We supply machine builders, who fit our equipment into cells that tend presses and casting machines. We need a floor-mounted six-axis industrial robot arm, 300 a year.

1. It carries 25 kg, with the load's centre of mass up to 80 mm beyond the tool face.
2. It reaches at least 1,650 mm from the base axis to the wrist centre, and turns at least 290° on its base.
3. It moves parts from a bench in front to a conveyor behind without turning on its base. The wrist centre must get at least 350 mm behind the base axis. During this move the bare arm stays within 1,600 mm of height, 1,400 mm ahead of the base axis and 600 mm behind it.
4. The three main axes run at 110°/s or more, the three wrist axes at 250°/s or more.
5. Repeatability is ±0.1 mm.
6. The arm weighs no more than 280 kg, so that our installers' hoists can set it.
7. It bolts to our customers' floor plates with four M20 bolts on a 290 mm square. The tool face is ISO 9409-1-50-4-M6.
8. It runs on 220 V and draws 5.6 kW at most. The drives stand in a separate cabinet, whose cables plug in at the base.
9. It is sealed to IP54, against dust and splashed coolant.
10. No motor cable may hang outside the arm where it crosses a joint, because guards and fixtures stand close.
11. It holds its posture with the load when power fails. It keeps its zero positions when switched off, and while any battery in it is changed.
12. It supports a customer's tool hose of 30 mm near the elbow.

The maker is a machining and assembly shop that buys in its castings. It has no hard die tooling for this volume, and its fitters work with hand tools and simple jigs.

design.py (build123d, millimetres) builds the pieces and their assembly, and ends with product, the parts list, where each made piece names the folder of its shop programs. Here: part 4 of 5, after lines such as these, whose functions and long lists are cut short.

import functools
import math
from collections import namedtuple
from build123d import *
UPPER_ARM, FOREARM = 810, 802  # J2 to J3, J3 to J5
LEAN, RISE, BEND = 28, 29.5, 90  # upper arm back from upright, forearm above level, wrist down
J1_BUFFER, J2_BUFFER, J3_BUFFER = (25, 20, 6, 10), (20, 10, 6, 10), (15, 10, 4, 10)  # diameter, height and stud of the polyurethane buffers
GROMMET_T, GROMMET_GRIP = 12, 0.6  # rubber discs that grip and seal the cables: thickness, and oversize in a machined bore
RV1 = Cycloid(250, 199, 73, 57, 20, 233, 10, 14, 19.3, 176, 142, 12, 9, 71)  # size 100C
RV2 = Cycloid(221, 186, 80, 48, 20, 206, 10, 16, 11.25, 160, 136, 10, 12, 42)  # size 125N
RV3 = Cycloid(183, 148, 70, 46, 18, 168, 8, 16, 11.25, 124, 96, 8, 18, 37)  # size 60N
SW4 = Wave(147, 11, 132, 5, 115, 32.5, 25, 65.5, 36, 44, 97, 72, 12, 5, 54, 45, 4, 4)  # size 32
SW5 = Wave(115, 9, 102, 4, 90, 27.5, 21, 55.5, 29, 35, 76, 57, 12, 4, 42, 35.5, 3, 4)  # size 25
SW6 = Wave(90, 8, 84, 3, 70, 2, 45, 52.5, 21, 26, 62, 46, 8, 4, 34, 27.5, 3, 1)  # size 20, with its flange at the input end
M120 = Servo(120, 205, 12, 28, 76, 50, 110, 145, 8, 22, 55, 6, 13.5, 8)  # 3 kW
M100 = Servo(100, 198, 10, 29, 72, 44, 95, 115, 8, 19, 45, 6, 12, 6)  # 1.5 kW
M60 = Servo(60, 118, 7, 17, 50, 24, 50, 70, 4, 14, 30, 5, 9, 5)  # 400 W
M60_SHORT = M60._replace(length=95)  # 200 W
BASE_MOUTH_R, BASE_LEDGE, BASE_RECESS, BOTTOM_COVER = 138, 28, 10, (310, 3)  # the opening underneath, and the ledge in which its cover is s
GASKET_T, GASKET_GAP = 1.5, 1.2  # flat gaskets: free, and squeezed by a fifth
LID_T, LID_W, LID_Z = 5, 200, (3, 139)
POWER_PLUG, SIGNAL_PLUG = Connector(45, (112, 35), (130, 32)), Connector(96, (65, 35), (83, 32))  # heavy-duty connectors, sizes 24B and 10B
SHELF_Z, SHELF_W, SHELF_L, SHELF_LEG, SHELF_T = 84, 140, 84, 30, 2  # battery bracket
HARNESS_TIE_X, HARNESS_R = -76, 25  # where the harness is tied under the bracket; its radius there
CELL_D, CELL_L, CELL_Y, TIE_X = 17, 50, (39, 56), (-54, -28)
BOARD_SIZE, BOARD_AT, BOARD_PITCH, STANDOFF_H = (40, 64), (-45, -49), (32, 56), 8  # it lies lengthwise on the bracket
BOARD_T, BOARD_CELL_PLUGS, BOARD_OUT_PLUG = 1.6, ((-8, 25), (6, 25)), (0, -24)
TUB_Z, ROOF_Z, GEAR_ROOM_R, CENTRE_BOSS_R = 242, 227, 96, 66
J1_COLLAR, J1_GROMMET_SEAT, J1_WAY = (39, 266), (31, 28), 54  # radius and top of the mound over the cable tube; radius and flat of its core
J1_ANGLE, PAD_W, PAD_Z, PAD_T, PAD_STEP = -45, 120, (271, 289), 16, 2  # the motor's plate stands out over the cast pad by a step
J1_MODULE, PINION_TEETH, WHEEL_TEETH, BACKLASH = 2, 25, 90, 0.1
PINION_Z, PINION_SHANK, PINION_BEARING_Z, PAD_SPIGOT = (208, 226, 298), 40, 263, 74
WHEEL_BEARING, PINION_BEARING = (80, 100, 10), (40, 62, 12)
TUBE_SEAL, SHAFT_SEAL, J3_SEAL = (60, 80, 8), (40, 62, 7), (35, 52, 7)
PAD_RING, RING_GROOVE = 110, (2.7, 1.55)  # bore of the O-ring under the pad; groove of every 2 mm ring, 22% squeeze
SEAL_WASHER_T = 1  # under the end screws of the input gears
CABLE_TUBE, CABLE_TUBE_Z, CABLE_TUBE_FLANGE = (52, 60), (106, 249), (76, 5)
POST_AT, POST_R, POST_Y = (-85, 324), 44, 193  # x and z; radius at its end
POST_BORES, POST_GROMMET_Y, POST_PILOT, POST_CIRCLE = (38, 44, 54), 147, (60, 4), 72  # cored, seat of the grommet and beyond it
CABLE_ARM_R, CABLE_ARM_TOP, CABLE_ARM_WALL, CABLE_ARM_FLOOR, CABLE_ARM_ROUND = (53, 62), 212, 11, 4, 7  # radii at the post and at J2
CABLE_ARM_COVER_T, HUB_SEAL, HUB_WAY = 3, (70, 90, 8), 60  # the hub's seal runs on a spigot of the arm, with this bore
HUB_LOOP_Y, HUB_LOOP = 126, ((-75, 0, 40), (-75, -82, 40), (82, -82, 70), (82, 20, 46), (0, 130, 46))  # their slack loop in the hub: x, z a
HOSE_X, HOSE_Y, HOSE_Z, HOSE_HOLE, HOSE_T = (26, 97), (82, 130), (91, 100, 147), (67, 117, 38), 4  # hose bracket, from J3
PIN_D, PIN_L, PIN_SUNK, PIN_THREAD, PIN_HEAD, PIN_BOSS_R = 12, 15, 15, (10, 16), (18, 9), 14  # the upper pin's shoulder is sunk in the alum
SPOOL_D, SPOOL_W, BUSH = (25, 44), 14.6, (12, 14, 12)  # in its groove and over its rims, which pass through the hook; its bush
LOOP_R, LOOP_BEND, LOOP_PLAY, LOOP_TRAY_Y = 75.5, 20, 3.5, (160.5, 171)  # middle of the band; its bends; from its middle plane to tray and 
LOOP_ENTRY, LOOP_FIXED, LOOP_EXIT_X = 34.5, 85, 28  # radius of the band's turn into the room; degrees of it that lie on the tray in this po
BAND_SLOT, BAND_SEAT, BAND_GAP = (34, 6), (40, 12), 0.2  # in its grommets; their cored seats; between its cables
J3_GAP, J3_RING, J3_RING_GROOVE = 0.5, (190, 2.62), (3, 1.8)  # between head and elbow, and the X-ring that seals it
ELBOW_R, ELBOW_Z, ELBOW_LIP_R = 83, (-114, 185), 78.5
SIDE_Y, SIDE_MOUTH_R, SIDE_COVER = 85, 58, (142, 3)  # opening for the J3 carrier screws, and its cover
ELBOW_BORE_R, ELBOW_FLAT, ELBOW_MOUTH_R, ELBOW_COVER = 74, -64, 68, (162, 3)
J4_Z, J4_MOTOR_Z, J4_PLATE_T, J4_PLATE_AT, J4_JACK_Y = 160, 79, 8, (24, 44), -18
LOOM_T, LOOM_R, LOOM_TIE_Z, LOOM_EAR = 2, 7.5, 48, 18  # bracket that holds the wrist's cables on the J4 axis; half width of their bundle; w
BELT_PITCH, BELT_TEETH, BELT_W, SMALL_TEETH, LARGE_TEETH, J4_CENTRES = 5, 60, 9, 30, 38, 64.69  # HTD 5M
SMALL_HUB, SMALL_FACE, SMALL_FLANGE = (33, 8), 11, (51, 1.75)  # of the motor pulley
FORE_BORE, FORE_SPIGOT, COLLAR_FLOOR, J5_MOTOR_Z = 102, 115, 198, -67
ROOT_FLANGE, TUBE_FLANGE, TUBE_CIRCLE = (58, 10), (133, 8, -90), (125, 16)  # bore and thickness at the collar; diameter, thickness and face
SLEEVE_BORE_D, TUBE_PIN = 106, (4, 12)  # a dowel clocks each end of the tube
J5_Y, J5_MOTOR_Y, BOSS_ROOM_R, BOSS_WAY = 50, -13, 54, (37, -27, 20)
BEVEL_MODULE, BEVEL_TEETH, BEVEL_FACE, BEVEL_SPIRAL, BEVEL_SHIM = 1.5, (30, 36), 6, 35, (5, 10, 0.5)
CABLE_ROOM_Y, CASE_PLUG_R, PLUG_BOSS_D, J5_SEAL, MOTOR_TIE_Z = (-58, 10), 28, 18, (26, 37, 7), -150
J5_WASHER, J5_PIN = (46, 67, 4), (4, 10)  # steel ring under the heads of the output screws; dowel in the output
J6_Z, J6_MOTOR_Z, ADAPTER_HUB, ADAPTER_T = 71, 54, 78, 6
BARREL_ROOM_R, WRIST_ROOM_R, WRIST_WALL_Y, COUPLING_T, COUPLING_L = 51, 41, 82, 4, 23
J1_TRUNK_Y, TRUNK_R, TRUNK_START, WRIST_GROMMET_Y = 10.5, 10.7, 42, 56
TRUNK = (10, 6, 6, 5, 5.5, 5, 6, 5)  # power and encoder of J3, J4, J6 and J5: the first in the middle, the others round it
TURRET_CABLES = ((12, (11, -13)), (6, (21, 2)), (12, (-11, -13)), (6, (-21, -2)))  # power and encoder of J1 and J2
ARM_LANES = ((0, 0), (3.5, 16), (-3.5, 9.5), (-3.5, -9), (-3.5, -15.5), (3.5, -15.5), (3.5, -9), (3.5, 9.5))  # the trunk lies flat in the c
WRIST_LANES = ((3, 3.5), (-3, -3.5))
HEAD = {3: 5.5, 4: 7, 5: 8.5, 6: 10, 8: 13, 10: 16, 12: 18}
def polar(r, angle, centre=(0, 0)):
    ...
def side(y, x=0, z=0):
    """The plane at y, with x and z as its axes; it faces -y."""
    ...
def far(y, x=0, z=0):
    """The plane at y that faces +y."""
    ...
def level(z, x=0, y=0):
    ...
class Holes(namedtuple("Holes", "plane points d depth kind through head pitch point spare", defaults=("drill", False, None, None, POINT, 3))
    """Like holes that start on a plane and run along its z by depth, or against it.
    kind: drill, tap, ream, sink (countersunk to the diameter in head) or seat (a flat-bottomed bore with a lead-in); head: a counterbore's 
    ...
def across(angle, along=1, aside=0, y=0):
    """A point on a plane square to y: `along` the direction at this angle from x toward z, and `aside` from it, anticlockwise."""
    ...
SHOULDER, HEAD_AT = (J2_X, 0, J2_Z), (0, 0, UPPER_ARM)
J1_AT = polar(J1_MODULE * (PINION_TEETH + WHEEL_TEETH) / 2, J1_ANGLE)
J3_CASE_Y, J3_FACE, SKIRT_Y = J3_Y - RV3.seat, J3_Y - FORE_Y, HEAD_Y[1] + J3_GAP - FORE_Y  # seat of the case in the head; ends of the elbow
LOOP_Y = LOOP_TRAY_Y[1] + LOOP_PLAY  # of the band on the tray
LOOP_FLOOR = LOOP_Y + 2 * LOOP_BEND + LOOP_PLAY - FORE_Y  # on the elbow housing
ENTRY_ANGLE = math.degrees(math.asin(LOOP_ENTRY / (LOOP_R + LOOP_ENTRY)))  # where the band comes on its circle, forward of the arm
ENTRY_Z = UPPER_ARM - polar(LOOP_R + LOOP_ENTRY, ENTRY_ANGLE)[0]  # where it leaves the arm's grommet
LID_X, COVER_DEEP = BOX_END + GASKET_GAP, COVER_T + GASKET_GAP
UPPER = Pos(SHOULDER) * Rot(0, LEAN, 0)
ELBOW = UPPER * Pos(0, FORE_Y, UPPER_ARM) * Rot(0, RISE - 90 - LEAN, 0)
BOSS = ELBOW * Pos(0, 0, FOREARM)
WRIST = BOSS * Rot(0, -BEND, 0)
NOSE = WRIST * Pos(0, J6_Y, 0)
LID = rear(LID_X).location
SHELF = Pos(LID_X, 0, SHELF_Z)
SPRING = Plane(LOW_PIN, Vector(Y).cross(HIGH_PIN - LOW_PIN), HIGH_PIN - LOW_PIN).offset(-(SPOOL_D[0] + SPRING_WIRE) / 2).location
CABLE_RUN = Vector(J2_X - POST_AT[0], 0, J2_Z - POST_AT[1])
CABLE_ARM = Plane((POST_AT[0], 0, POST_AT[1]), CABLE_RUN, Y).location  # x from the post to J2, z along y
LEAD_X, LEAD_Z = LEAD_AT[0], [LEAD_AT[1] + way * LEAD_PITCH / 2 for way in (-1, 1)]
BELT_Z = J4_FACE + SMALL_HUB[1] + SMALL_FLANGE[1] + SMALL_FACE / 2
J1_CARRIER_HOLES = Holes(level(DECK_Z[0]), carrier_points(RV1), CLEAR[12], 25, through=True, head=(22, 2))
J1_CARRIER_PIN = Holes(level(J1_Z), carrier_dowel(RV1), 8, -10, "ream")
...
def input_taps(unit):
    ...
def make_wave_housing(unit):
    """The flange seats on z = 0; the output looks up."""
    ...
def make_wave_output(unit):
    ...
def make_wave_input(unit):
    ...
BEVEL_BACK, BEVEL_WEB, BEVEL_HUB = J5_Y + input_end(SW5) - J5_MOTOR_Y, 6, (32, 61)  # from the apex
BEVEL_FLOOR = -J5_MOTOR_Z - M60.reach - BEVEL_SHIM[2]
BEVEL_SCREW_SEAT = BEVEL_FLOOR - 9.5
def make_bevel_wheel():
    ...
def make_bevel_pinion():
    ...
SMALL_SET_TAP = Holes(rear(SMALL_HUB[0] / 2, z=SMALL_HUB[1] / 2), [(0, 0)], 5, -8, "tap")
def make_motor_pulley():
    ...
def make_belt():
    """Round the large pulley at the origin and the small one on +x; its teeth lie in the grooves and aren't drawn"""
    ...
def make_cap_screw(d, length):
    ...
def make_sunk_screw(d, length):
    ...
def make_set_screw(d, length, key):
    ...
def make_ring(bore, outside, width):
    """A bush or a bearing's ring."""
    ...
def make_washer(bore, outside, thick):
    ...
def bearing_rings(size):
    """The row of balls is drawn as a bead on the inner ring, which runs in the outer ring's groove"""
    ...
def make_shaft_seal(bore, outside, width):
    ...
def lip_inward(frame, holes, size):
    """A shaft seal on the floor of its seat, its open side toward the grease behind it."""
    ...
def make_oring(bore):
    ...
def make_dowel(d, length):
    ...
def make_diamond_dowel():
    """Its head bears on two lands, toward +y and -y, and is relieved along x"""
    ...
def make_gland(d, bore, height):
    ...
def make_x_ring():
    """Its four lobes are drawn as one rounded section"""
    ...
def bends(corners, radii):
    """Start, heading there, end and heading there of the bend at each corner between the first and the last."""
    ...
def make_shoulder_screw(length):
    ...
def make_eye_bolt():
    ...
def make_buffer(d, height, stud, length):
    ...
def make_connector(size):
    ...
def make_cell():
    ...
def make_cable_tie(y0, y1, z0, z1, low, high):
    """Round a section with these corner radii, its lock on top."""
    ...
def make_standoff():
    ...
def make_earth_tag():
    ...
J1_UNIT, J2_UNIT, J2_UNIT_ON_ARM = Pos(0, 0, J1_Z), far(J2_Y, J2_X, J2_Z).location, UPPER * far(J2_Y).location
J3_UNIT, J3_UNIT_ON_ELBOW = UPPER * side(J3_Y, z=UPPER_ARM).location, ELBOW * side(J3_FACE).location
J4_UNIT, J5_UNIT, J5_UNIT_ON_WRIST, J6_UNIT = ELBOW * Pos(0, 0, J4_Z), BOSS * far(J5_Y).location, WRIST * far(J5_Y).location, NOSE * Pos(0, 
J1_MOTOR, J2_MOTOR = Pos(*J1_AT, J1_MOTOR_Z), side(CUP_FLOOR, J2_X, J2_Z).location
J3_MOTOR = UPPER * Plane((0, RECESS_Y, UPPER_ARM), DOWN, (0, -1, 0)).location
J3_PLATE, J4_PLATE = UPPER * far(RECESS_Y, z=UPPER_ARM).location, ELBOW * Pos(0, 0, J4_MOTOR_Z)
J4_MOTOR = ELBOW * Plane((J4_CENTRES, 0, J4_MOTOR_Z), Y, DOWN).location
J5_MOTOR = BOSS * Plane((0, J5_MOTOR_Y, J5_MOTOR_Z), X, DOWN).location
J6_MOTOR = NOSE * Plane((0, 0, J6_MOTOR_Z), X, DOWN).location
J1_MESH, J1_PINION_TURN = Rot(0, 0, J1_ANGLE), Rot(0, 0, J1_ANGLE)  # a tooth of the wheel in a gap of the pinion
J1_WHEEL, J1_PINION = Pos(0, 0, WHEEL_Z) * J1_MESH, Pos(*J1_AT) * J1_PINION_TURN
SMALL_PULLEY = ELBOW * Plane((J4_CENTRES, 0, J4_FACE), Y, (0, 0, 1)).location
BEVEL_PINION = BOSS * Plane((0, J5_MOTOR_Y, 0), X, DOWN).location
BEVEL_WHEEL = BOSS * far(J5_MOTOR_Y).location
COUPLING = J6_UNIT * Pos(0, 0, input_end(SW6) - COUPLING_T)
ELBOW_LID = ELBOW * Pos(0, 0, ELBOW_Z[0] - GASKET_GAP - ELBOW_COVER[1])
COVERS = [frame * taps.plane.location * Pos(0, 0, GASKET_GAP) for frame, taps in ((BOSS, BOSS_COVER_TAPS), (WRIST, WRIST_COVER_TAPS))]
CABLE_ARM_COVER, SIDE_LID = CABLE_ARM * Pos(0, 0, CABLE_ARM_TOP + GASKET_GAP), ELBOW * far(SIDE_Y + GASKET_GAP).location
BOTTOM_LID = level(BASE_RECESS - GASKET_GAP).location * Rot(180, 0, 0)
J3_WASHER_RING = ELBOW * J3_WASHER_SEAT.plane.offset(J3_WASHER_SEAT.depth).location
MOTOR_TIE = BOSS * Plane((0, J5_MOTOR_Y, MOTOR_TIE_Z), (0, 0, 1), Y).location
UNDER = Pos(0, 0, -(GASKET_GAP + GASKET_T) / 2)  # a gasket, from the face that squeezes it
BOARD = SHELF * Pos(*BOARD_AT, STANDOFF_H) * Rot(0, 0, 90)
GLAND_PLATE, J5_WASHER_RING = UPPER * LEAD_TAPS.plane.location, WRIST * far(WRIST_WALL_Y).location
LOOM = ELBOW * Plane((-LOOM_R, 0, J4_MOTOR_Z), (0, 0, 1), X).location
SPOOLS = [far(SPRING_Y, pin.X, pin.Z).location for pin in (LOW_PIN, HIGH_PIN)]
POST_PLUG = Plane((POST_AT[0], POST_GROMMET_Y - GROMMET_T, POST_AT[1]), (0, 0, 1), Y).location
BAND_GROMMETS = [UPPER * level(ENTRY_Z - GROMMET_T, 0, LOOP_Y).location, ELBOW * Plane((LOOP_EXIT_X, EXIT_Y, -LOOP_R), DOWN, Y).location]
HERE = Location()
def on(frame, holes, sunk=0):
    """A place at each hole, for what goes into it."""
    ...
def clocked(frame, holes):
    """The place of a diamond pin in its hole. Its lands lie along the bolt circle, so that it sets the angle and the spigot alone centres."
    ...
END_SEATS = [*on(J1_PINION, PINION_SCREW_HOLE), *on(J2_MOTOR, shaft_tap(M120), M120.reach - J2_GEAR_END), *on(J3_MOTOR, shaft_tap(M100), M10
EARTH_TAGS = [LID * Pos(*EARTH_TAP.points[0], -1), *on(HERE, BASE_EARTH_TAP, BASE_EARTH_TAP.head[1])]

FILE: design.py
# Screws by their job: standard, thread, length, body, places. The cap screws are class 12.9; all but the earth screws are set in threadlocker,
# and the holes that pass through the connector plate are filled with sealant from outside.
# The aluminium castings are A356-T6, and the screws of the J2 and J3 reducers engage 2.5 diameters or more in them
SCREWS = {
    "J1 carrier screw": ("ISO4762", 12, 35, "base", on(HERE, J1_CARRIER_HOLES)),
    "J1 case screw": ("ISO4762", 10, 35, "turret", on(HERE, J1_CASE_TAPS, -RV1.flange)),
    "J1 gear screw": ("ISO4762", 5, 16, "J1 input", on(J1_WHEEL, WHEEL_HOLES)),
    "J1 motor screw": ("ISO4762", 8, 40, "turret", on(HERE, J1_MOTOR_TAPS, -PAD_T - M120.flange)),
    "J1 end screw": ("ISO4762", 8, 50, "J1 rotor", [END_SEATS[0] * Pos(0, 0, SEAL_WASHER_T)]),
    "J2 carrier screw": ("ISO4762", 10, 35, "turret", on(HERE, J2_CARRIER_HOLES)),
    "J2 case screw": ("ISO4762", 10, 45, "upper arm", on(UPPER, J2_CASE_TAPS, -RV2.flange)),
    "J2 motor screw": ("ISO4762", 8, 25, "turret", on(HERE, J2_MOTOR_TAPS, -M120.flange)),
    "J2 end screw": ("ISO4762", 8, 65, "J2 rotor", [END_SEATS[1] * Pos(0, 0, SEAL_WASHER_T)]),
    "J3 carrier screw": ("ISO4762", 8, 80, "elbow", on(J3_WASHER_RING, J3_WASHER_HOLES)),
    "J3 case screw": ("ISO4762", 8, 40, "upper arm", on(UPPER, J3_CASE_TAPS, -RV3.flange)),
    "J3 plate screw": ("ISO4762", 6, 20, "upper arm", on(J3_PLATE, J3_PLATE_HOLES)),
    "J3 motor screw": ("ISO4762", 8, 25, "upper arm", on(J3_PLATE, J3_MOTOR_TAPS, -M100.flange)),
    "J3 end screw": ("ISO4762", 6, 40, "J3 rotor", [END_SEATS[2] * Pos(0, 0, SEAL_WASHER_T)]),
    "J4 housing screw": ("ISO4762", 5, 20, "elbow", on(ELBOW, J4_TAPS, -SW4.flange)),
    "J4 output screw": ("ISO4762", 5, 30, "forearm", on(ELBOW, COLLAR_HOLES, -ROOT_FLANGE[1])),
    "J4 pulley screw": ("ISO4762", 4, 30, "J4 input", on(ELBOW, PULLEY_HOLES)),
    "J4 motor screw": ("ISO4762", 4, 16, "elbow", on(J4_PLATE, J4_MOTOR_TAPS, -M60.flange)),
    "J4 plate screw": ("ISO4762", 8, 25, "elbow", on(ELBOW, J4_PLATE_TAPS, -J4_PLATE_T - LOOM_T)),
    "Belt jack screw": ("ISO4762", 4, 25, "elbow", on(ELBOW, J4_JACK_HOLE)),
    "Sleeve screw": ("ISO4762", 4, 20, "forearm", on(BOSS, BOSS_TAPS, -TUBE_FLANGE[1])),
    "J5 housing screw": ("ISO4762", 4, 16, "forearm", on(BOSS, J5_TAPS, -SW5.flange)),
    "J5 output screw": ("ISO4762", 4, 20, "wrist", on(J5_WASHER_RING, J5_WASHER_HOLES)),
    "J5 gear screw": ("ISO4762", 3, 10, "J5 input", on(J5_UNIT, input_taps(SW5), -BEVEL_WEB)),
    "J5 motor screw": ("ISO4762", 4, 16, "forearm", on(BOSS, J5_MOTOR_TAPS, -M60.flange)),
    "J5 end screw": ("ISO4762", 5, 20, "J5 rotor", [BEVEL_PINION * Pos(0, 0, BEVEL_SCREW_SEAT) * Rot(180, 0, 0)]),
    "Nose screw": ("ISO4762", 5, 16, "wrist", on(NOSE, NOSE_HOLES)),
    "J6 housing screw": ("ISO4762", 3, 20, "wrist", on(NOSE, J6_TAPS, -SW6.flange - ADAPTER_T)),
    "J6 output screw": ("ISO4762", 4, 12, "flange", on(NOSE, FLANGE_HOLES)),
    "J6 coupling screw": ("ISO4762", 3, 8, "J6 rotor", on(COUPLING, COUPLING_HOLES)),
    "J6 motor screw": ("ISO4762", 4, 16, "wrist", on(NOSE, J6_MOTOR_TAPS, -M60.flange)),
    "Cable arm screw": ("ISO4762", 5, 16, "turret", on(CABLE_ARM, CABLE_ARM_HOLES)),
    "Cable cover screw": ("ISO10642", 4, 12, "turret", on(CABLE_ARM_COVER, CABLE_ARM_SINKS)),
    "Side cover screw": ("ISO4762", 4, 12, "elbow", on(ELBOW, SIDE_COVER_TAPS, -GASKET_GAP - SIDE_COVER[1])),
    "Boss cover screw": ("ISO10642", 4, 10, "forearm", on(COVERS[0], COVER_SINKS)),
    "Wrist cover screw": ("ISO10642", 4, 10, "wrist", on(COVERS[1], COVER_SINKS)),
    "Elbow cover screw": ("ISO4762", 4, 12, "elbow", on(ELBOW, ELBOW_COVER_TAPS, -GASKET_GAP - ELBOW_COVER[1])),
    "Hose bracket screw": ("ISO4762", 6, 12, "upper arm", on(UPPER, HOSE_TAPS, -HOSE_T)),
    "Gland plate screw": ("ISO10642", 4, 12, "upper arm", on(GLAND_PLATE, GLAND_PLATE_SINKS)),
    "Lid screw": ("ISO4762", 5, 16, "base", on(HERE, LID_TAPS, -GASKET_GAP - LID_T)),
    "Bottom cover screw": ("ISO4762", 5, 12, "base", on(HERE, BOTTOM_TAPS, -GASKET_GAP - BOTTOM_COVER[1])),
    "Connector screw": ("ISO4762", 4, 8, "base", on(LID, PLUG_TAPS, -4)),
    "Bracket screw": ("ISO4762", 4, 6, "base", on(LID, SHELF_TAPS._replace(plane=level(0), depth=LID_T), -SHELF_T)),
    "Lid earth screw": ("ISO4762", 5, 6, "base", on(LID, EARTH_TAP._replace(plane=level(0), depth=LID_T), -1)),
    "Base earth screw": ("ISO4762", 5, 6, "base", [EARTH_TAGS[1] * Pos(0, 0, 1)]),
    "Board screw": ("ISO4762", 3, 5, "base", [SHELF * Pos(*p, STANDOFF_H + BOARD_T) for p in BOARD_POINTS]),
    "Standoff screw": ("ISO4762", 3, 5, "base", [SHELF * Pos(*p, -SHELF_T) * Rot(180, 0, 0) for p in BOARD_POINTS]),
}


def screws(name):
    standard, d, length, _, places = SCREWS[name]
    screw = (make_cap_screw if standard == "ISO4762" else make_sunk_screw)(d, length)
    return [place * screw for place in places]


def rings(rv, carrier, case):
    inner, outer = oring_sizes(rv)
    return carrier * Pos(0, 0, RING_GROOVE[1] / 2) * make_oring(inner), case * Pos(0, 0, rv.seat - RING_GROOVE[1] / 2) * make_oring(outer)


# Harness
def at(frame, *point):
    return (frame * Pos(*point)).position


def along(frame, *way):
    return at(frame, *way) - frame.position


def strand(trunk, offset):
    """One cable of a bundle: the trunk's corners, shifted square to its run. A corner is a body, a point and, in a slack loop, a radius."""
    ways = [(b[1] - a[1]).normalized() for a, b in zip(trunk, trunk[1:])]
    offset, corners = Vector(offset), [(trunk[0][0], trunk[0][1] + Vector(offset))]
    for (body, point, *radius), before, after in zip(trunk[1:], ways, [*ways[1:], ways[-1]]):
        mitre, inward = before + after, after - before * after.dot(before)
        corners.append((body, point + offset - before * (offset.dot(mitre) / before.dot(mitre)), *(r - offset.dot(inward.normalized()) for r in radius)))
        offset -= mitre * (2 * offset.dot(mitre) / mitre.dot(mitre))
    return corners


def laid(d, corners):
    """Body, place and heading along straight runs between the corners, and bends of 3.3 diameters."""
    points = [corner[1] for corner in corners]
    through = [(corners[0][0], points[0], (points[1] - points[0]).normalized())]
    for (body, point, *_), (start, before, end, after) in zip(corners[1:], bends(points, [(*corner, 3.3 * d)[2] for corner in corners[1:]])):
        through += [(body, start, before), (body, end, after)] if (end - start).length > 1 else [(body, point, before)]
    return [*through, (corners[-1][0], points[-1], (points[-1] - points[-2]).normalized())]


def cable(d, corners, band=(), onward=(), finish="light grey plastic"):
    through = [*laid(d, corners), *band, *(laid(d, onward) if onward else ())]
    return {"d": d, "finish": finish, "through": [[body, [round(v, 2) for v in point], [round(v, 4) for v in way]] for body, point, way in through]}


def rolling(x):
    """The band's cable that comes up the arm at x: on to the tray, through the bend that rolls, and back along the floor of the elbow's room."""
    r, start, end = LOOP_R - x, 270 - ENTRY_ANGLE, 360 + LEAN - RISE
    turn = start - LOOP_FIXED
    entry = [(across(a, LOOP_ENTRY + x, y=LOOP_Y) + (-LOOP_ENTRY, 0, ENTRY_Z), across(a + 90)) for a in (0, 45 - ENTRY_ANGLE / 2)]
    tray = [(across(a, r, y=LOOP_Y) + HEAD_AT, across(a - 90)) for k in range(3) for a in [start - LOOP_FIXED * k / 3]]
    bend = [(across(a, r, y=LOOP_Y + LOOP_BEND - cos * LOOP_BEND) + HEAD_AT, across(a - 90, cos, y=sin))
        for k in range(4) for cos, sin in [polar(1, 45 * k)] for a in [turn - math.degrees(sin * LOOP_BEND / r)]]
    floor = [(across(a, r, y=LOOP_Y + 2 * LOOP_BEND) + HEAD_AT, across(a + 90)) for k in range(6) for a in [turn + (end - turn) * k / 6]]
    return [(body, at(UPPER, *point), along(UPPER, *way)) for body, run in (("upper arm", entry + tray + bend), ("elbow", floor)) for point, way in run]


def socket(body, frame, motor, which, run):
    """The last run of a cable, into its motor's socket."""
    point, way = motor_plugs(motor)[which]
    return [(body, at(frame, *(point + way * run))), (body, at(frame, *point))]

def harness():
    base, turret, arm, elbow, fore, wrist = "base", "turret", "upper arm", "elbow", "forearm", "wrist"
    V, back, over, tied, low = Vector, LID_X - 8, J1_COLLAR[1], SHELF_Z - SHELF_T - HARNESS_R - 2, POWER_PLUG.z
    # A loop under the deck lets the lid come 120 out; from the tie to the J1 grommet the cables twist with J1
    down = [(turret, V(0, 0, over)), *((base, V(p))
        for p in ((0, 0, CABLE_TUBE_Z[0]), (0, 0, low), (0, -84, low), (92, -84, low), (121, 0, tied), (174, 0, tied)))]

    def rise(x, y, encoder):
        corners = strand(down, (x, y, 0))[::-1]
        _, aside, high = corners[0][1]
        y, z = (0.9 * aside, SIGNAL_PLUG.z + high - tied - 12) if encoder else (1.3 * aside, low + 0.85 * (high - tied - 4))
        return [*((base, V(back - run, y, z)) for run in (0, 18)), *corners]

    # The trunk passes the post's grommet and the cable arm to the J2 axis. From there to the glands and the band's first grommet it lies free for
    # 1.2 m, and J2 winds and unwinds the three-quarter turn that it makes in the hub
    (post_x, post_z), lane = POST_AT, (POST_Y + CABLE_ARM_FLOOR + CABLE_ARM_TOP) / 2
    to_post = [(turret, V(p)) for p in ((0, J1_TRUNK_Y, over), (0, J1_TRUNK_Y, post_z), (post_x, J1_TRUNK_Y, post_z), (post_x, POST_GROMMET_Y + 6, post_z))]
    to_hub = [*((turret, at(CABLE_ARM, x, 0, y)) for x, y in ((-8, POST_GROMMET_Y), (-8, lane), (CABLE_RUN.length, lane))), (arm, at(UPPER, 0, HUB_LOOP_Y, 0)),
        *((arm, at(UPPER, x, HUB_LOOP_Y, z), r) for x, z, r in HUB_LOOP), (arm, at(UPPER, 0, HUB_LOOP_Y, 220))]
    up_arm = lambda *corners: [(arm, at(UPPER, *p)) for p in corners]

    def to_arm(k):
        x, y = TRUNK_POINTS[k]
        return [*rise(x, y + J1_TRUNK_Y, k % 2), *strand(to_post, (x, y, 0))[1:], *strand(to_hub, along(CABLE_ARM, *ARM_LANES[k], 0))[1:]]

    # Six go on as the band. Its bend rolls half as far as J3 turns, 71 degrees each way, so that the band keeps its length and is never twisted
    def banded(k, y, *onward):
        x = sum(TRUNK[2:k]) + TRUNK[k] / 2 - sum(TRUNK[2:]) / 2 + BAND_GAP * (k - 4.5)
        up = up_arm((x, HUB_LOOP_Y + 10, 500), (x, LOOP_Y, ENTRY_Z - 32), (x, LOOP_Y, ENTRY_Z - GROMMET_T))
        floor, z = LOOP_FLOOR - LOOP_PLAY, x - LOOP_R
        out = [(elbow, at(ELBOW, 0, floor, z)), (elbow, at(ELBOW, LOOP_EXIT_X, floor, z), LOOP_BEND), (elbow, at(ELBOW, LOOP_EXIT_X, y, z))]
        return [*to_arm(k), *up], rolling(x), [*out, *onward]

    # Four take J4's twist over the 0.6 m from the loom bracket's tie to the J5 motor's: 300 degrees a metre each way
    def bore(u, v):
        x, y = u * LOOM_R / 2, v * LOOM_R / 2
        return [*((elbow, at(ELBOW, x, y, z)) for z in (0, LOOM_TIE_Z + 10)), (fore, at(ELBOW, x, y, 460))]

    # The J6 pair goes on from that tie outside the gear case, and twists with J5 between it and the wrist's grommet
    in_boss = [(fore, at(BOSS, *p)) for p in ((23.5, -36.5, -240), (23.5, -36.5, MOTOR_TIE_Z + 12), (*BOSS_WAY[:2], -92), (*BOSS_WAY[:2], -27), (27, -61, -19),
        (0, -61, 0), (0, -34, 0))]

    def j6(which, way):
        (x, z), end = WRIST_LANES[which], socket(wrist, J6_MOTOR, M60_SHORT, which, 30)
        round_motor = ((x, WRIST_GROMMET_Y, z), (x, 79.5, z), (38 * way, 114.5, 9 * way))
        return [*bore(1, -way), *strand(in_boss, along(BOSS, -2.2 * way, -2.2 * way, 0)), *((wrist, at(WRIST, *p)) for p in round_motor), *end]

    def tub(k, high, *corners):
        x, y = TURRET_CABLES[k][1]
        return [*rise(x, y, k % 2), *((turret, V(p)) for p in ((x, y, over + high), *corners))]

    j1_power, j1_signal = socket(turret, J1_MOTOR, M120, 0, 76), socket(turret, J1_MOTOR, M120, 1, 32)
    j2_power, j2_signal = socket(turret, J2_MOTOR, M120, 0, 36), socket(turret, J2_MOTOR, M120, 1, 54)
    j3_power, j3_signal = socket(arm, J3_MOTOR, M100, 0, 36), socket(arm, J3_MOTOR, M100, 1, 30)
    cells = [[(base, at(SHELF, sum(TIE_X) / 2 - CELL_L / 2, y, CELL_D / 2)), (base, at(SHELF, -77, y, CELL_D / 2)), (base, at(SHELF, -77, y, 30)),
        (base, at(BOARD, *plug, 24)), (base, at(BOARD, *plug, 8))] for plug, y in zip(BOARD_CELL_PLUGS, CELL_Y)]
    return [
        *[cable(d, corners) for (d, _), corners in zip(TURRET_CABLES, (
            [*tub(0, 22), *j1_power],
            [*tub(1, 21, (112, 8, over + 21), (127, 8, 400)), *j1_signal],
            [*tub(2, 38, (-70, -38, 318), (-152, -42, 335), (-152, -42, 488), (-178, -50, 539)), *j2_power],
            [*tub(3, 20, (-66, -54, 305), (-166, -56, 345), (-166, -56, 480), (-168, -130, 500)), *j2_signal]))],
        *[cable(d, *runs) for d, runs in zip(TRUNK, (
            [[*to_arm(0), *up_arm((24, 130, 320), (20, 96, 600), (LEAD_X - 4, 92, LEAD_Z[1]), (LEAD_X, 58, LEAD_Z[1]), (LEAD_X, -18, LEAD_Z[1])), *j3_power]],
            [[*to_arm(1), *up_arm((38, 146, 330), (46, 100, 600), (LEAD_X - 4, 88, LEAD_Z[0]), (LEAD_X, 50, LEAD_Z[0]), (LEAD_X, -14, LEAD_Z[0])), *j3_signal]],
            banded(2, 24, *socket(elbow, J4_MOTOR, M60, 0, 35)), banded(3, 17, *socket(elbow, J4_MOTOR, M60, 1, 35)),
            banded(4, 10, *j6(0, 1)), banded(5, 3, *j6(1, -1)),
            banded(6, -4, *bore(-1, 1), *socket(fore, J5_MOTOR, M60, 0, 130)), banded(7, -11, *bore(-1, -1), *socket(fore, J5_MOTOR, M60, 1, 130))))],
        *[cable(2.5, corners, finish="red plastic") for corners in cells],
        cable(4.5, [*((base, at(BOARD, BOARD_OUT_PLUG[0] + u, BOARD_OUT_PLUG[1] + v, z)) for u, v, z in ((0, 0, 9), (0, 0, 26), (0, 31, 26), (31, 31, 17))),
            (base, V(back, BOARD_AT[1] + 31, SHELF_Z + STANDOFF_H + 17))], finish="grey plastic"),
        cable(3.5, [(base, at(LID, -50, 72, -1)), (base, at(LID, -50, 72, -28)), (base, V(back - 24, -38, low + 6)), (base, V(back, -38, low + 6))],
            finish="green plastic"),
        cable(3.5, [(base, p) for p in (at(EARTH_TAGS[1], 14, 0, 1), at(EARTH_TAGS[1], 14, 0, 26), at(EARTH_TAGS[1], -52, 0, 26), V(20, 72, 40),
            V(110, 47, 40), V(back, 47, 40))], finish="green plastic"),
    ]


if __name__ == "__main__":
    wheel_rings, pinion_rings = bearing_rings(WHEEL_BEARING), bearing_rings(PINION_BEARING)
    j1_rings, j2_rings, j3_rings = rings(RV1, J1_UNIT, J1_UNIT), rings(RV2, J2_UNIT, J2_UNIT_ON_ARM), rings(RV3, J3_UNIT_ON_ELBOW, J3_UNIT)
    dowels = [clocked(HERE, J1_CARRIER_PIN), clocked(HERE, J1_CASE_PIN), clocked(HERE, J2_CARRIER_PIN), clocked(UPPER, J2_CASE_PIN),
        clocked(UPPER, J3_CASE_PIN), clocked(ELBOW, J3_CARRIER_PIN)]
    plugs = [*on(HERE, J1_PLUGS, 1), *on(UPPER, BULKHEAD_PLUGS, 1), *on(ELBOW, J3_OUTLET, 1), *on(BOSS, J5_PLUGS, 1),
        *on(HERE, J1_SIDE_PLUG, 6), *(on(frame, way[0], 1.5)[0] for frame, way in ((HERE, J1_GREASE), (HERE, J2_GREASE), (UPPER, J2_OUTLET), (UPPER, J3_GREASE)))]
    tube_pins = [*on(ELBOW, COLLAR_PIN, TUBE_PIN[1] / 2), *on(BOSS, BOSS_PIN, TUBE_PIN[1] / 2)]
    j1_buffers, j2_buffers = ([on(HERE, tap)[0] for tap in taps] for taps in (J1_BUFFER_TAPS, J2_BUFFER_TAPS))
    j3_buffers = [on(UPPER, tap)[0] for tap in J3_BUFFER_TAPS]
    sight_plug, half = on(ELBOW, BELT_SIGHT_TAP, 0.7)[0], M60.frame / 2
    cover, gasket, cell, standoff, tag = make_round_cover(), make_cover_gasket(), make_cell(), make_standoff(), make_earth_tag()
    spool, band_grommet = make_spring_spool(), make_band_grommet()
    tie = make_cable_tie(CELL_Y[0] - CELL_D / 2, CELL_Y[1] + CELL_D / 2, -SHELF_T, CELL_D, 0, CELL_D / 2)
    assembly = Compound(children=[
        HERE * make_base(),  # Base-1
        BOTTOM_LID * UNDER * make_bottom_gasket(),  # Bottom gasket-1
        BOTTOM_LID * make_bottom_cover(),  # Bottom cover-1
        LID * UNDER * make_box_gasket(),  # Box gasket-1
        LID * make_connector_plate(),  # Connector plate-1
        LID * Pos(0, POWER_PLUG.z, LID_T) * make_connector(POWER_PLUG),  # Connector-1
        LID * Pos(0, SIGNAL_PLUG.z, LID_T) * make_connector(SIGNAL_PLUG),  # Signal connector-1
        *[place * tag for place in EARTH_TAGS],  # Earth tag
        SHELF * make_battery_bracket(),  # Battery bracket-1
        BOARD * make_battery_board(),  # Battery board-1
        *[SHELF * Pos(p) * standoff for p in BOARD_POINTS],  # Standoff
        *[SHELF * Pos(sum(TIE_X) / 2, y, CELL_D / 2) * cell for y in CELL_Y],  # Cell
        *[SHELF * Pos(x, 0) * tie for x in TIE_X],  # Cable tie
        SHELF * Pos(HARNESS_TIE_X, 0) * make_cable_tie(-HARNESS_R, HARNESS_R, -SHELF_T - 2 * HARNESS_R, 0, HARNESS_R - 1, 0),  # Harness tie-1
        HERE * make_j1_cable_tube(),  # J1 cable tube-1
        J1_UNIT * make_cycloid_carrier(RV1),  # J1 reducer carrier-1
        J1_UNIT * make_cycloid_case(RV1),  # J1 reducer case-1
        J1_UNIT * J1_MESH * make_j1_input_sleeve(),  # J1 reducer input sleeve-1
        j1_rings[0],  # J1 carrier O-ring-1
        j1_rings[1],  # J1 case O-ring-1
        J1_WHEEL * make_j1_centre_gear(),  # J1 centre gear-1
        Pos(0, 0, ROOF_Z) * wheel_rings[0],  # Centre bearing inner ring-1
        Pos(0, 0, ROOF_Z) * wheel_rings[1],  # Centre bearing outer ring-1
        on(HERE, TUBE_SEAL_SEAT, TUBE_SEAL_SEAT.depth)[0] * make_shaft_seal(*TUBE_SEAL),  # Tube seal-1
        HERE * make_turret(),  # Turret-1
        *[place * make_buffer(*J1_BUFFER) for place in j1_buffers],  # J1 buffer
        *[place * make_buffer(*J2_BUFFER) for place in j2_buffers],  # Stop buffer
        Pos(0, 0, J1_COLLAR[1] - GROMMET_T) * make_j1_grommet(),  # J1 grommet-1
        POST_PLUG * make_post_grommet(),  # Post grommet-1
        CABLE_ARM * make_cable_arm(),  # Cable arm-1
        CABLE_ARM_COVER * UNDER * make_cable_arm_gasket(),  # Cable arm gasket-1
        CABLE_ARM_COVER * make_cable_arm_cover(),  # Cable arm cover-1
        on(HERE, EYE_TAP)[0] * make_eye_bolt(),  # Eye bolt-1
        Pos(*J1_AT) * make_j1_motor_pad(),  # J1 motor pad-1
        Pos(*J1_AT, PAD_Z[1] + RING_GROOVE[1] / 2) * make_oring(PAD_RING),  # Pad O-ring-1
        lip_inward(Pos(*J1_AT), PAD_SEATS[1], SHAFT_SEAL),  # Input seal-1
        Pos(*J1_AT, PINION_BEARING_Z) * pinion_rings[0],  # Pinion bearing inner ring-1
        Pos(*J1_AT, PINION_BEARING_Z) * pinion_rings[1],  # Pinion bearing outer ring-1
        J1_PINION * make_j1_pinion(),  # J1 pinion-1
        J1_MOTOR * make_servo_case(M120),  # Large motor-1
        J1_MOTOR * J1_PINION_TURN * make_servo_shaft(M120),  # Large motor shaft-1
        J2_MOTOR * make_servo_case(M120),  # Large motor-2
        J2_MOTOR * make_servo_shaft(M120),  # Large motor shaft-2
        J2_MOTOR * make_input_gear(M120, SHAFT_SEAL[0], J2_LAND, J2_GEAR_END),  # J2 reducer input gear-1
        lip_inward(HERE, J2_SEAL_SEAT, SHAFT_SEAL),  # Input seal-2
        J2_UNIT * make_cycloid_carrier(RV2),  # J2 reducer carrier-1
        J2_UNIT_ON_ARM * make_cycloid_case(RV2),  # J2 reducer case-1
        j2_rings[0],  # J2 carrier O-ring-1
        j2_rings[1],  # J2 case O-ring-1
        UPPER * make_upper_arm(),  # Upper arm-1
        *[place * cover for place in COVERS],  # Round cover
        *[place * UNDER * gasket for place in COVERS],  # Cover gasket
        on(UPPER, HUB_SEAL_SEAT, HUB_SEAL[2])[0] * make_shaft_seal(*HUB_SEAL),  # Hub seal-1
        GLAND_PLATE * make_gland_plate(),  # Gland plate-1
        *[place * make_gland(16, 10.2, 20) for place in on(GLAND_PLATE, GLAND_TAPS)],  # Motor cable gland
        UPPER * Pos(HEAD_AT) * make_hose_bracket(),  # Hose bracket-1
        on(HERE, LOW_PIN_TAP)[0] * make_shoulder_screw(PIN_L),  # Lower spring pin-1
        on(UPPER, HIGH_PIN_TAP)[0] * make_shoulder_screw(PIN_L + PIN_SUNK),  # Upper spring pin-1
        *[place * spool for place in SPOOLS],  # Spring spool
        *[place * Pos(0, 0, -BUSH[2] / 2) * make_ring(*BUSH) for place in SPOOLS],  # Spool bush
        SPRING * make_balancer_spring(),  # Balancer spring-1
        J3_PLATE * make_j3_motor_plate(),  # J3 motor plate-1
        lip_inward(UPPER, J3_SEAL_SEAT, J3_SEAL),  # J3 input seal-1
        J3_WASHER_RING * make_j3_washer_ring(),  # J3 washer ring-1
        J3_MOTOR * make_servo_case(M100),  # J3 motor-1
        J3_MOTOR * make_servo_shaft(M100),  # J3 motor shaft-1
        J3_MOTOR * make_input_gear(M100, J3_SEAL[0], J3_LAND, J3_GEAR_END),  # J3 reducer input gear-1
        J3_UNIT_ON_ELBOW * make_cycloid_carrier(RV3),  # J3 reducer carrier-1
        J3_UNIT * make_cycloid_case(RV3),  # J3 reducer case-1
        UPPER * far(0, z=UPPER_ARM).location * make_band_tray(),  # Band tray-1
        *[place * band_grommet for place in BAND_GROMMETS],  # Band grommet
        ELBOW * far(SKIRT_Y + (J3_RING_GROOVE[1] - J3_GAP) / 2).location * make_x_ring(),  # J3 X-ring-1
        *[place * make_buffer(*J3_BUFFER) for place in j3_buffers],  # J3 buffer
        j3_rings[0],  # J3 carrier O-ring-1
        j3_rings[1],  # J3 case O-ring-1
        *[place * make_washer(8.1, HEAD[8], SEAL_WASHER_T) for place in END_SEATS[:2]],  # Large seal washer
        END_SEATS[2] * make_washer(6.1, HEAD[6], SEAL_WASHER_T),  # Small seal washer-1
        *[place * make_diamond_dowel() for place in dowels],  # Dowel
        *[place * make_dowel(*TUBE_PIN) for place in tube_pins],  # Tube pin
        on(WRIST, J5_OUT_PIN, J5_OUT_PIN.depth)[0] * make_dowel(*J5_PIN),  # J5 dowel-1
        *[place * make_set_screw(10, 8, 5) for place in plugs],  # Grease plug
        ELBOW * make_elbow_housing(),  # Elbow housing-1
        sight_plug * make_set_screw(20, 10, 10),  # Sight plug-1
        ELBOW * Pos(0, 0, ELBOW_Z[0]) * UNDER * make_elbow_gasket(),  # Elbow gasket-1
        ELBOW_LID * make_elbow_cover(),  # Elbow cover-1
        SIDE_LID * UNDER * make_side_gasket(),  # Side gasket-1
        SIDE_LID * make_side_cover(),  # Side cover-1
        J4_PLATE * make_j4_motor_plate(),  # J4 motor plate-1
        LOOM * make_loom_bracket(),  # Loom bracket-1
        LOOM * Pos(LOOM_TIE_X, 0) * make_cable_tie(-LOOM_R, LOOM_R, -LOOM_T, 2 * LOOM_R, 0, 3),  # Loom tie-1
        *[place * make_servo_case(M60) for place in (J4_MOTOR, J5_MOTOR)],  # Small motor
        *[place * make_servo_shaft(M60) for place in (J4_MOTOR, J5_MOTOR)],  # Small motor shaft
        SMALL_PULLEY * make_motor_pulley(),  # Motor pulley-1
        on(SMALL_PULLEY, SMALL_SET_TAP, SMALL_HUB[0] / 2 - M60.key_top - 6)[0] * make_set_screw(5, 6, 2.5),  # Set screw-1
        ELBOW * Pos(0, 0, BELT_Z) * make_belt(),  # Belt-1
        ELBOW * make_j4_pulley(),  # J4 pulley-1
        J4_UNIT * make_wave_housing(SW4),  # J4 reducer housing-1
        J4_UNIT * make_wave_output(SW4),  # J4 reducer output-1
        J4_UNIT * make_wave_input(SW4),  # J4 reducer input-1

        ELBOW * make_forearm_collar(),  # Forearm collar-1
        ELBOW * Pos(0, 0, COLLAR_FLOOR) * make_j4_guard_tube(),  # J4 guard tube-1
        ELBOW * make_forearm_tube(),  # Forearm tube-1
        BOSS * make_wrist_boss(),  # Wrist boss-1
        BEVEL_PINION * make_bevel_pinion(),  # Bevel pinion-1
        BEVEL_PINION * Pos(0, 0, BEVEL_FLOOR) * make_washer(*BEVEL_SHIM),  # Pinion shim-1
        BEVEL_WHEEL * make_bevel_wheel(),  # Bevel wheel-1
        lip_inward(BOSS, J5_SEAL_SEAT, J5_SEAL),  # J5 seal-1
        MOTOR_TIE * make_cable_tie(-half, half, -half, half + 7.4, 14, 24),  # Motor tie-1
        J5_UNIT * make_wave_housing(SW5),  # J5 reducer housing-1
        J5_UNIT_ON_WRIST * make_wave_output(SW5),  # J5 reducer output-1
        J5_UNIT * make_wave_input(SW5),  # J5 reducer input-1
        WRIST * make_wrist_body(),  # Wrist body-1
        J5_WASHER_RING * make_j5_washer_ring(),  # J5 washer ring-1
        WRIST * far(WRIST_WALL_Y).location * make_j5_guard_tube(),  # J5 guard tube-1
        WRIST * side(WRIST_GROMMET_Y + GROMMET_T).location * make_wrist_grommet(),  # Wrist grommet-1
        NOSE * make_wrist_nose(),  # Wrist nose-1
        NOSE * make_j6_motor_adapter(),  # J6 motor adapter-1
        J6_MOTOR * make_servo_case(M60_SHORT),  # J6 motor-1
        J6_MOTOR * make_servo_shaft(M60_SHORT),  # J6 motor shaft-1
        COUPLING * make_j6_coupling(),  # J6 coupling-1
        J6_UNIT * make_wave_housing(SW6),  # J6 reducer housing-1
        J6_UNIT * make_wave_output(SW6),  # J6 reducer output-1
        J6_UNIT * make_wave_input(SW6),  # J6 reducer input-1
        NOSE * make_tool_flange(),  # Tool flange-1
        *screws("J1 carrier screw"),  # J1 carrier screw
        *screws("J1 case screw"),  # J1 case screw
        *screws("J1 gear screw"),  # J1 gear screw
        *screws("J1 motor screw"),  # J1 motor screw
        *screws("J1 end screw"),  # J1 end screw
        *screws("J2 carrier screw"),  # J2 carrier screw
        *screws("J2 case screw"),  # J2 case screw
        *screws("J2 motor screw"),  # J2 motor screw
        *screws("J2 end screw"),  # J2 end screw
        *screws("J3 carrier screw"),  # J3 carrier screw
        *screws("J3 case screw"),  # J3 case screw
        *screws("J3 plate screw"),  # J3 plate screw
        *screws("J3 motor screw"),  # J3 motor screw
        *screws("J3 end screw"),  # J3 end screw
        *screws("J4 housing screw"),  # J4 housing screw
        *screws("J4 output screw"),  # J4 output screw
        *screws("J4 pulley screw"),  # J4 pulley screw
        *screws("J4 motor screw"),  # J4 motor screw
        *screws("J4 plate screw"),  # J4 plate screw
        *screws("Belt jack screw"),  # Belt jack screw
        *screws("Sleeve screw"),  # Sleeve screw
        *screws("J5 housing screw"),  # J5 housing screw
        *screws("J5 output screw"),  # J5 output screw
        *screws("J5 gear screw"),  # J5 gear screw
        *screws("J5 motor screw"),  # J5 motor screw
        *screws("J5 end screw"),  # J5 end screw
        *screws("Nose screw"),  # Nose screw
        *screws("J6 housing screw"),  # J6 housing screw
        *screws("J6 output screw"),  # J6 output screw
        *screws("J6 coupling screw"),  # J6 coupling screw
        *screws("J6 motor screw"),  # J6 motor screw
        *screws("Cable arm screw"),  # Cable arm screw
        *screws("Cable cover screw"),  # Cable cover screw
        *screws("Side cover screw"),  # Side cover screw
        *screws("Boss cover screw"),  # Boss cover screw
        *screws("Wrist cover screw"),  # Wrist cover screw
        *screws("Elbow cover screw"),  # Elbow cover screw
        *screws("Hose bracket screw"),  # Hose bracket screw
        *screws("Gland plate screw"),  # Gland plate screw
        *screws("Lid screw"),  # Lid screw
        *screws("Bottom cover screw"),  # Bottom cover screw
        *screws("Connector screw"),  # Connector screw
        *screws("Bracket screw"),  # Bracket screw
        *screws("Lid earth screw"),  # Lid earth screw
        *screws("Base earth screw"),  # Base earth screw
        *screws("Board screw"),  # Board screw
        *screws("Standoff screw"),  # Standoff screw
    ])

    def made(name, material, finish):
        return {name: {"folder": name.lower().replace(" ", "_"), "material": material, "finish": finish}}

    def bought(name, sold_as, material, finish, grams, tapped=(), **more):
        return {name: {"bought": sold_as, "material": material, "finish": finish, "grams": grams, **({"threads": threads(*tapped)} if tapped else {}), **more}}

    def male(d, pitch, length):
        return [{"male": True, "d": d, "pitch": pitch, "from": [0, 0, 0], "to": [0, 0, -length]}]

    def motor(name, sold_as, grams, size):
        shaft = round(make_servo_shaft(size).volume * 0.00785)
        return {**bought(name, sold_as, "aluminium", "black paint", grams - shaft),
            **bought(name + " shaft", sold_as, "steel", "bright steel", shaft, [shaft_tap(size)])}

    def cycloid(joint, rv, sold_as, grams, drive, drive_grams, tapped=()):
        inner, outer = oring_sizes(rv)
        return {**bought(f"{joint} reducer case", sold_as, "alloy steel", "grey steel", grams * 0.68),
            **bought(f"{joint} reducer carrier", sold_as, "alloy steel", "grey steel", grams * 0.32, [carrier_taps(rv)]),
            **bought(f"{joint} reducer input {drive}", sold_as, "alloy steel", "bright steel", drive_grams, tapped),
            f"{joint} carrier O-ring": {"bought": f"ORING {inner}x2", "material": "rubber NBR"},
            f"{joint} case O-ring": {"bought": f"ORING {outer}x2", "material": "rubber NBR"}}

    def wave(joint, unit, sold_as, grams):
        return {**bought(f"{joint} reducer housing", sold_as, "alloy steel", "grey steel", grams[0]),
            **bought(f"{joint} reducer output", sold_as, "bearing steel", "bright steel", grams[1], [output_taps(unit)]),
            **bought(f"{joint} reducer input", sold_as, "alloy steel", "bright steel", grams[2], [input_taps(unit)])}

    def bearing(name, sold_as, grams):
        return {**bought(f"{name} inner ring", sold_as, "bearing steel", "bright steel", grams * 0.45),
            **bought(f"{name} outer ring", sold_as, "bearing steel", "bright steel", grams * 0.55)}

    def copies(*names):
        """A name without a number stands for the first copy, or for all screws of that job."""
        return [copy for name in names for copy in ([name] if name[-1].isdigit() and "-" in name[-3:] else [f"{name}-{k + 1}"
            for k in range(len(SCREWS[name][4]) if name in SCREWS else 1)])]

    def body(name, *names):
        return {name: copies(*names, *(screw for screw, row in SCREWS.items() if row[3] == name))}

    def hinge(name, parent, child, frame, axis=(0, 0, 1), **more):
        return {"name": name, "type": "hinge", "on": parent, "moves": child, "at": list(frame.position), "axis": list(along(frame, *axis)), **more}

    def put(frame, way, travel, *names):
        return {"put": [name for name in names if name[0] == "@"] or copies(*names), "from": list(along(frame, *way)), "travel": travel}

    def drive_in(*names):
        """Each set of screws, along its own axis."""
        steps = []
        for name in names:
            _, _, length, _, places = SCREWS[name]
            parallel = all((along(p, *UP) - along(places[0], *UP)).length < 1e-6 for p in places)
            steps += [put(places[0], UP, length + 5, name)] if parallel else [put(p, UP, length + 5, f"{name}-{k + 1}") for k, p in enumerate(places)]
        return steps

    def each(places, travel, name):
        return [put(place, UP, travel, f"{name}-{k + 1}") for k, place in enumerate(places)]

    def plug_in(*numbers):
        return [put(plugs[k - 1], UP, 15, f"Grease plug-{k}") for k in numbers]

    def group(name, *steps):
        return {"group": name, "steps": [{"put": copies(*steps[0])}, *steps[1:]]}

    def unit(joint, *parts):
        return [f"{joint} reducer {part}" for part in parts]

    UP, NEAR = (0, 0, 1), (0, -1, 0)
    WHITE, BLACK, STEEL, ZINC, GREY_RUBBER = "white paint", "blackened steel", "bright steel", "zinc steel", "light grey rubber"
    J1_GEARS, J4_BELT, J5_BEVEL = WHEEL_TEETH / PINION_TEETH, LARGE_TEETH / SMALL_TEETH, BEVEL_TEETH[1] / BEVEL_TEETH[0]
    WAVE = "housing", "output", "input"
    product = {
        "name": "Six-axis double-rotation industrial robot arm, 25 kg",
        "yearly": 300,
        "pieces": {
            **made("Base", "ductile iron", WHITE), **made("Turret", "ductile iron", WHITE), **made("Upper arm", "aluminium A356", WHITE),
            **made("Elbow housing", "aluminium A356", WHITE), **made("Forearm tube", "aluminium A356", WHITE), **made("Cable arm", "aluminium A356", WHITE),
            **made("Wrist boss", "aluminium A356", WHITE), **made("Wrist body", "aluminium A356", WHITE), **made("Wrist nose", "aluminium 6061-T6", WHITE),
            **made("Forearm collar", "aluminium 6061-T6", WHITE), **made("Round cover", "aluminium 6061-T6", WHITE),
            **made("Elbow cover", "aluminium 5052-H32", WHITE), **made("Elbow gasket", "rubber NBR", "black rubber"),
            **made("Side cover", "aluminium 5052-H32", WHITE), **made("Side gasket", "rubber NBR", "black rubber"),
            **made("Bottom cover", "aluminium 5052-H32", WHITE), **made("Bottom gasket", "rubber NBR", "black rubber"),
            **made("Cable arm cover", "aluminium 5052-H32", WHITE), **made("Cable arm gasket", "rubber NBR", "black rubber"),
            **made("Box gasket", "rubber NBR", "black rubber"), **made("Cover gasket", "rubber NBR", "black rubber"),
            **made("Connector plate", "mild steel S235", WHITE), **made("Battery bracket", "steel DC01", ZINC), **made("Battery board", "FR4", "green plastic"),
            **made("Hose bracket", "mild steel S235", WHITE), **made("Loom bracket", "steel DC01", ZINC), **made("Gland plate", "aluminium 5052-H32", WHITE),
            **made("J1 cable tube", "steel C45", STEEL), **made("J1 centre gear", "case-hardening steel 16MnCr5", STEEL),
            **made("J1 pinion", "case-hardening steel 16MnCr5", STEEL),
            **made("J1 motor pad", "aluminium 6061-T6", WHITE), **made("J3 motor plate", "aluminium 6061-T6", "dark grey paint"),
            **made("J4 motor plate", "aluminium 6061-T6", "aluminium"), **made("J6 motor adapter", "aluminium 6061-T6", "aluminium"),
            **made("J3 washer ring", "steel C45", BLACK), **made("J5 washer ring", "steel C45", BLACK), **made("Band tray", "aluminium 6061-T6", "grey aluminium"),
            **made("J1 grommet", "rubber NBR", GREY_RUBBER), **made("Post grommet", "rubber NBR", GREY_RUBBER), **made("Band grommet", "rubber NBR", GREY_RUBBER),
            **made("Wrist grommet", "rubber NBR", GREY_RUBBER),
            **made("J4 pulley", "aluminium 6061-T6", "aluminium"), **made("J4 guard tube", "acetal (POM)", "white plastic"),
            **made("J5 guard tube", "steel C45", STEEL), **made("J6 coupling", "steel C45", STEEL), **made("Tool flange", "steel C45", BLACK),
            **made("Balancer spring", "spring steel", "black paint"), **made("Spring spool", "steel C45", BLACK),
            **motor("Large motor", "AC servo motor 120 frame, 220 V 3 kW, 9.5 N m, 3000 rpm, with 24 V brake and absolute encoder", 10500, M120),
            **motor("J3 motor", "AC servo motor 100 frame, 220 V 1.5 kW, 4.8 N m, 3000 rpm, with 24 V brake and absolute encoder", 5600, M100),
            **motor("Small motor", "AC servo motor 60 frame, 220 V 400 W, 1.27 N m, 5000 rpm, with shaft seal, 24 V brake and absolute encoder", 1700, M60),
            **motor("J6 motor", "AC servo motor 60 frame, 220 V 200 W, 0.64 N m, 5000 rpm, with 24 V brake and absolute encoder", 1200, M60_SHORT),
            **cycloid("J1", RV1, "cycloidal reducer, hollow, size 100C, 36.75 to 1, 980 N m", 19500, "sleeve", 1000, [SLEEVE_TAPS]),
            **cycloid("J2", RV2, "cycloidal reducer, size 125N, 145.6 to 1, 1225 N m", 13900, "gear", 700),
            **cycloid("J3", RV3, "cycloidal reducer, size 60N, 121 to 1, 600 N m", 8900, "gear", 300),
            **wave("J4", SW4, "strain wave gearbox, flange-mounted, size 32, ratio 80, 118 N m, hollow shaft", (3060, 900, 400)),
            **wave("J5", SW5, "strain wave gearbox, flange-mounted, size 25, ratio 80, 63 N m, hollow shaft", (1428, 420, 200)),
            **wave("J6", SW6, "strain wave gearbox, flange-mounted, size 20, ratio 80, 34 N m, hollow shaft", (938, 276, 120)),
            **bearing("Centre bearing", "thin-section ball bearing 6816, 80 x 100 x 10", 150), **bearing("Pinion bearing", "ball bearing 6908, 40 x 62 x 12", 110),
            **bought("Tube seal", "shaft seal 60 x 80 x 8", "rubber FKM", "brown rubber", 30),
            **bought("Input seal", "shaft seal 40 x 62 x 7", "rubber FKM", "brown rubber", 20),
            **bought("J3 input seal", "shaft seal 35 x 52 x 7", "rubber FKM", "brown rubber", 14),
            **bought("Hub seal", "shaft seal 70 x 90 x 8", "rubber NBR", "black rubber", 32),
            **bought("J3 X-ring", f"X-ring {J3_RING[0]} x {J3_RING[1]}", "rubber NBR", "black rubber", 4),
            **bought("J5 seal", "shaft seal 26 x 37 x 7", "rubber FKM", "brown rubber", 7),
            **bought("Bevel pinion", "spiral bevel gear, module 1.5, 30 teeth, hardened and lapped, bore 14, keyway", "alloy steel", STEEL, 225),
            **bought("Bevel wheel", "spiral bevel ring gear, module 1.5, 36 teeth, hardened and lapped", "alloy steel", STEEL, 95),
            **bought("Pinion shim", "shim ring DIN 988, 5 x 10 x 0.5", "steel", STEEL, 0.2),
            **bought("Motor pulley", "timing pulley HTD 5M, 30 teeth, 9 mm belt, two flanges, bore 14, keyway", "aluminium 6061", "aluminium", 75, [SMALL_SET_TAP]),
            **bought("Belt", f"timing belt round-tooth 5 mm, {BELT_W} wide, endless, {BELT_PITCH * BELT_TEETH} long, {BELT_TEETH} teeth", "rubber",
                "black rubber", 11, flexible=True),
            **bought("Lower spring pin", "shoulder screw ISO 7379, 12 x 15, M10", "alloy steel", STEEL, 38, threads=male(10, 1.5, PIN_THREAD[1])),
            **bought("Upper spring pin", "shoulder screw ISO 7379, 12 x 30, M10", "alloy steel", STEEL, 51, threads=male(10, 1.5, PIN_THREAD[1])),
            **bought("Large seal washer", "bonded seal washer for M8, self-centring", "steel", ZINC, 0.6),
            **bought("Small seal washer", "bonded seal washer for M6, self-centring", "steel", ZINC, 0.4),
            **bought("Spool bush", "wrapped bush 12 x 14 x 12, PTFE lined", "bronze", "bronze", 4),
            **bought("Eye bolt", "eye bolt DIN 580 M16", "forged steel", ZINC, 280, threads=male(16, 2, 27)),
            **bought("J1 buffer", "polyurethane buffer 25 x 20, 90 Shore A, with M6 stud", "polyurethane rubber", GREY_RUBBER, 18, threads=male(6, 1, 10)),
            **bought("Stop buffer", "polyurethane buffer 20 x 10, 90 Shore A, with M6 stud", "polyurethane rubber", GREY_RUBBER, 8, threads=male(6, 1, 10)),
            **bought("J3 buffer", "polyurethane buffer 15 x 10, 90 Shore A, with M4 stud", "polyurethane rubber", "black rubber", 4, threads=male(4, 0.7, 10)),
            **bought("Grease plug", "screw plug DIN 906 M10x1", "steel", ZINC, 4, threads=male(10, 1, 8)),
            **bought("Sight plug", "screw plug DIN 906 M20x1.5", "steel", ZINC, 20, threads=male(20, 1.5, 10)),
            **bought("Motor cable gland", "cable gland M16x1.5", "PA6", "white plastic", 7, threads=male(16, 1.5, 6)),
            **bought("Connector", "heavy-duty connector size 24B, bulkhead housing, 400 V, six modules: 3 of 2 x 70 A, 1 of 3 x 40 A, 2 of 12 x 10 A", "aluminium",
                "grey paint", 480),
            **bought("Signal connector", "heavy-duty connector size 10B, shielded bulkhead housing, crimp insert of 42 x 10 A", "aluminium", "grey paint", 260),
            **bought("Cell", "lithium cell ER17505, 3.6 V, with lead and keyed plug", "steel", "blue plastic", 26),
            **bought("Cable tie", "cable tie 4.8 x 200", "PA6", "white plastic", 1, flexible=True),
            **bought("Harness tie", "cable tie 4.8 x 300", "PA6", "white plastic", 2, flexible=True),
            **bought("Loom tie", "cable tie 4.8 x 120, heat-stabilised", "PA6", "white plastic", 1, flexible=True),
            **bought("Motor tie", "cable tie 4.8 x 300, heat-stabilised", "PA6", "white plastic", 2, flexible=True),
            **bought("Standoff", "hexagon standoff M3 x 8", "brass", "brass", 1.3, [Holes(level(0), [(0, 0)], 3, STANDOFF_H, "tap")]),
            **bought("Earth tag", "ring terminal M5, 4 mm2", "copper", "tin", 2),
            **bought("Dowel", "diamond locating pin 8 x 20, hardened and ground: shank 8 p6 x 10, head 7.97 x 10, lands 1.6", "steel", STEEL, 6),
            "Tube pin": {"bought": f"ISO2338 {TUBE_PIN[0]}x{TUBE_PIN[1]}"}, "Set screw": {"bought": "ISO4026 M5x6"},
            "J5 dowel": {"bought": f"ISO2338 {J5_PIN[0]}x{J5_PIN[1]}"},
            "Pad O-ring": {"bought": f"ORING {PAD_RING}x2", "material": "rubber NBR"},
            **{name: {"bought": f"{standard} M{d}x{length}",
                "finish": WHITE if name in ("Nose screw", "Sleeve screw", "Hose bracket screw", "Gland plate screw", "Belt jack screw")
                    else ZINC if "cover" in name else BLACK}
                for name, (standard, d, length, _, _) in SCREWS.items()},
        },
        "bodies": {
            **body("base", "Base"),
            **body("turret", "Turret", "J1 reducer case", "J1 case O-ring", "Centre bearing outer ring", "Tube seal", "Stop buffer-1", "Stop buffer-2",
                "Eye bolt", "J1 motor pad", "Input seal-1", "Input seal-2", "Pinion bearing outer ring", "Large motor-1", "Large motor-2",
                "J2 reducer carrier", "J2 carrier O-ring", "Lower spring pin", "Pad O-ring",
                "Dowel-2", "Dowel-3", "Grease plug-1", "Grease plug-2", "Grease plug-8", "Grease plug-10", "J1 buffer-1", "J1 buffer-2", "J1 grommet",
                "Post grommet", "Cable arm", "Cable arm gasket", "Cable arm cover"),
            **body("J1 input", "J1 reducer input sleeve", "J1 centre gear", "Centre bearing inner ring"),
            **body("J1 rotor", "Large motor shaft-1", "J1 pinion", "Pinion bearing inner ring", "Large seal washer-1"),
            **body("J2 rotor", "Large motor shaft-2", "J2 reducer input gear", "Large seal washer-2"),
            **body("upper arm", "Upper arm", "J2 reducer case", "J2 case O-ring", "Hub seal", "Gland plate", "Motor cable gland-1", "Motor cable gland-2",
                "Hose bracket", "Upper spring pin", "Spring spool-2", "Spool bush-2", "J3 motor plate", "J3 input seal", "J3 motor", "J3 reducer case",
                "J3 case O-ring", "J3 buffer-1", "J3 buffer-2", "Band tray", "Band grommet-1", "Dowel-4", "Dowel-5",
                "Grease plug-3", "Grease plug-4", "Grease plug-11", "Grease plug-12"),
            **body("J3 rotor", "J3 motor shaft", "J3 reducer input gear", "Small seal washer"),
            **body("elbow", "Elbow housing", "J3 reducer carrier", "J3 carrier O-ring", "J3 washer ring", "J3 X-ring", "Dowel-6", "Grease plug-5", "Band grommet-2",
                "Elbow gasket", "Elbow cover", "Side gasket", "Side cover", "Sight plug", "J4 motor plate", "Small motor-1", "Belt", "Loom bracket", "Loom tie",
                "J4 reducer housing"),
            **body("J4 rotor", "Small motor shaft-1", "Motor pulley", "Set screw-1"),
            **body("J4 input", "J4 reducer input", "J4 pulley"),
            **body("forearm", "J4 reducer output", "Forearm collar", "J4 guard tube", "Forearm tube", "Wrist boss", "Round cover-1", "Cover gasket-1",
                "Small motor-2", "J5 reducer housing", "J5 seal", "Grease plug-6", "Grease plug-7", "Motor tie", "Tube pin-1", "Tube pin-2"),
            **body("J5 rotor", "Small motor shaft-2", "Bevel pinion", "Pinion shim"),
            **body("J5 input", "J5 reducer input", "Bevel wheel"),
            **body("wrist", "J5 reducer output", "Wrist body", "J5 guard tube", "Wrist grommet", "Round cover-2", "Cover gasket-2", "Wrist nose", "J6 motor",
                "J6 motor adapter", "J6 reducer housing", "J5 washer ring", "J5 dowel"),
            **body("J6 rotor", "J6 motor shaft", "J6 coupling", "J6 reducer input"),
            **body("flange", "J6 reducer output", "Tool flange"),
            **body("balancer", "Spring spool-1", "Spool bush-1", "Balancer spring"),
        },
        "joins": [
            *[[*copies(a, b), "press"] for a, b in (
                ("J1 cable tube", "Base"), ("Centre bearing outer ring", "Turret"), ("Centre bearing inner ring", "J1 centre gear"),
                ("Pinion bearing inner ring", "J1 pinion"), ("Band tray", "Upper arm"), ("J4 guard tube", "Forearm collar"), ("J5 guard tube", "Wrist body"),
                ("Tube seal", "Turret"), ("Input seal-1", "J1 motor pad"), ("Input seal-2", "Turret"), ("Hub seal", "Upper arm"), ("J3 input seal", "Upper arm"),
                ("J5 seal", "Wrist boss"), ("J1 grommet", "Turret"), ("Post grommet", "Turret"), ("Band grommet-1", "Upper arm"),
                ("Band grommet-2", "Elbow housing"), ("Wrist grommet", "J5 guard tube"),
                ("Dowel-1", "Base"), ("Dowel-2", "Turret"), ("Dowel-3", "Turret"), ("Dowel-4", "Upper arm"), ("Dowel-5", "Upper arm"), ("Dowel-6", "Elbow housing"),
                ("Tube pin-1", "Forearm collar"), ("Tube pin-2", "Wrist boss"), ("J5 dowel", "Wrist body"),
                ("Spool bush-1", "Spring spool-1"), ("Spool bush-2", "Spring spool-2"))],
            ["J4 guard tube-1", "Forearm collar-1", "snap"],
            *[[f"Cable tie-{k}", cell, "tie"] for k in (1, 2) for cell in ("Cell-1", "Cell-2")], ["Motor tie-1", "Small motor-2", "tie"],
        ],
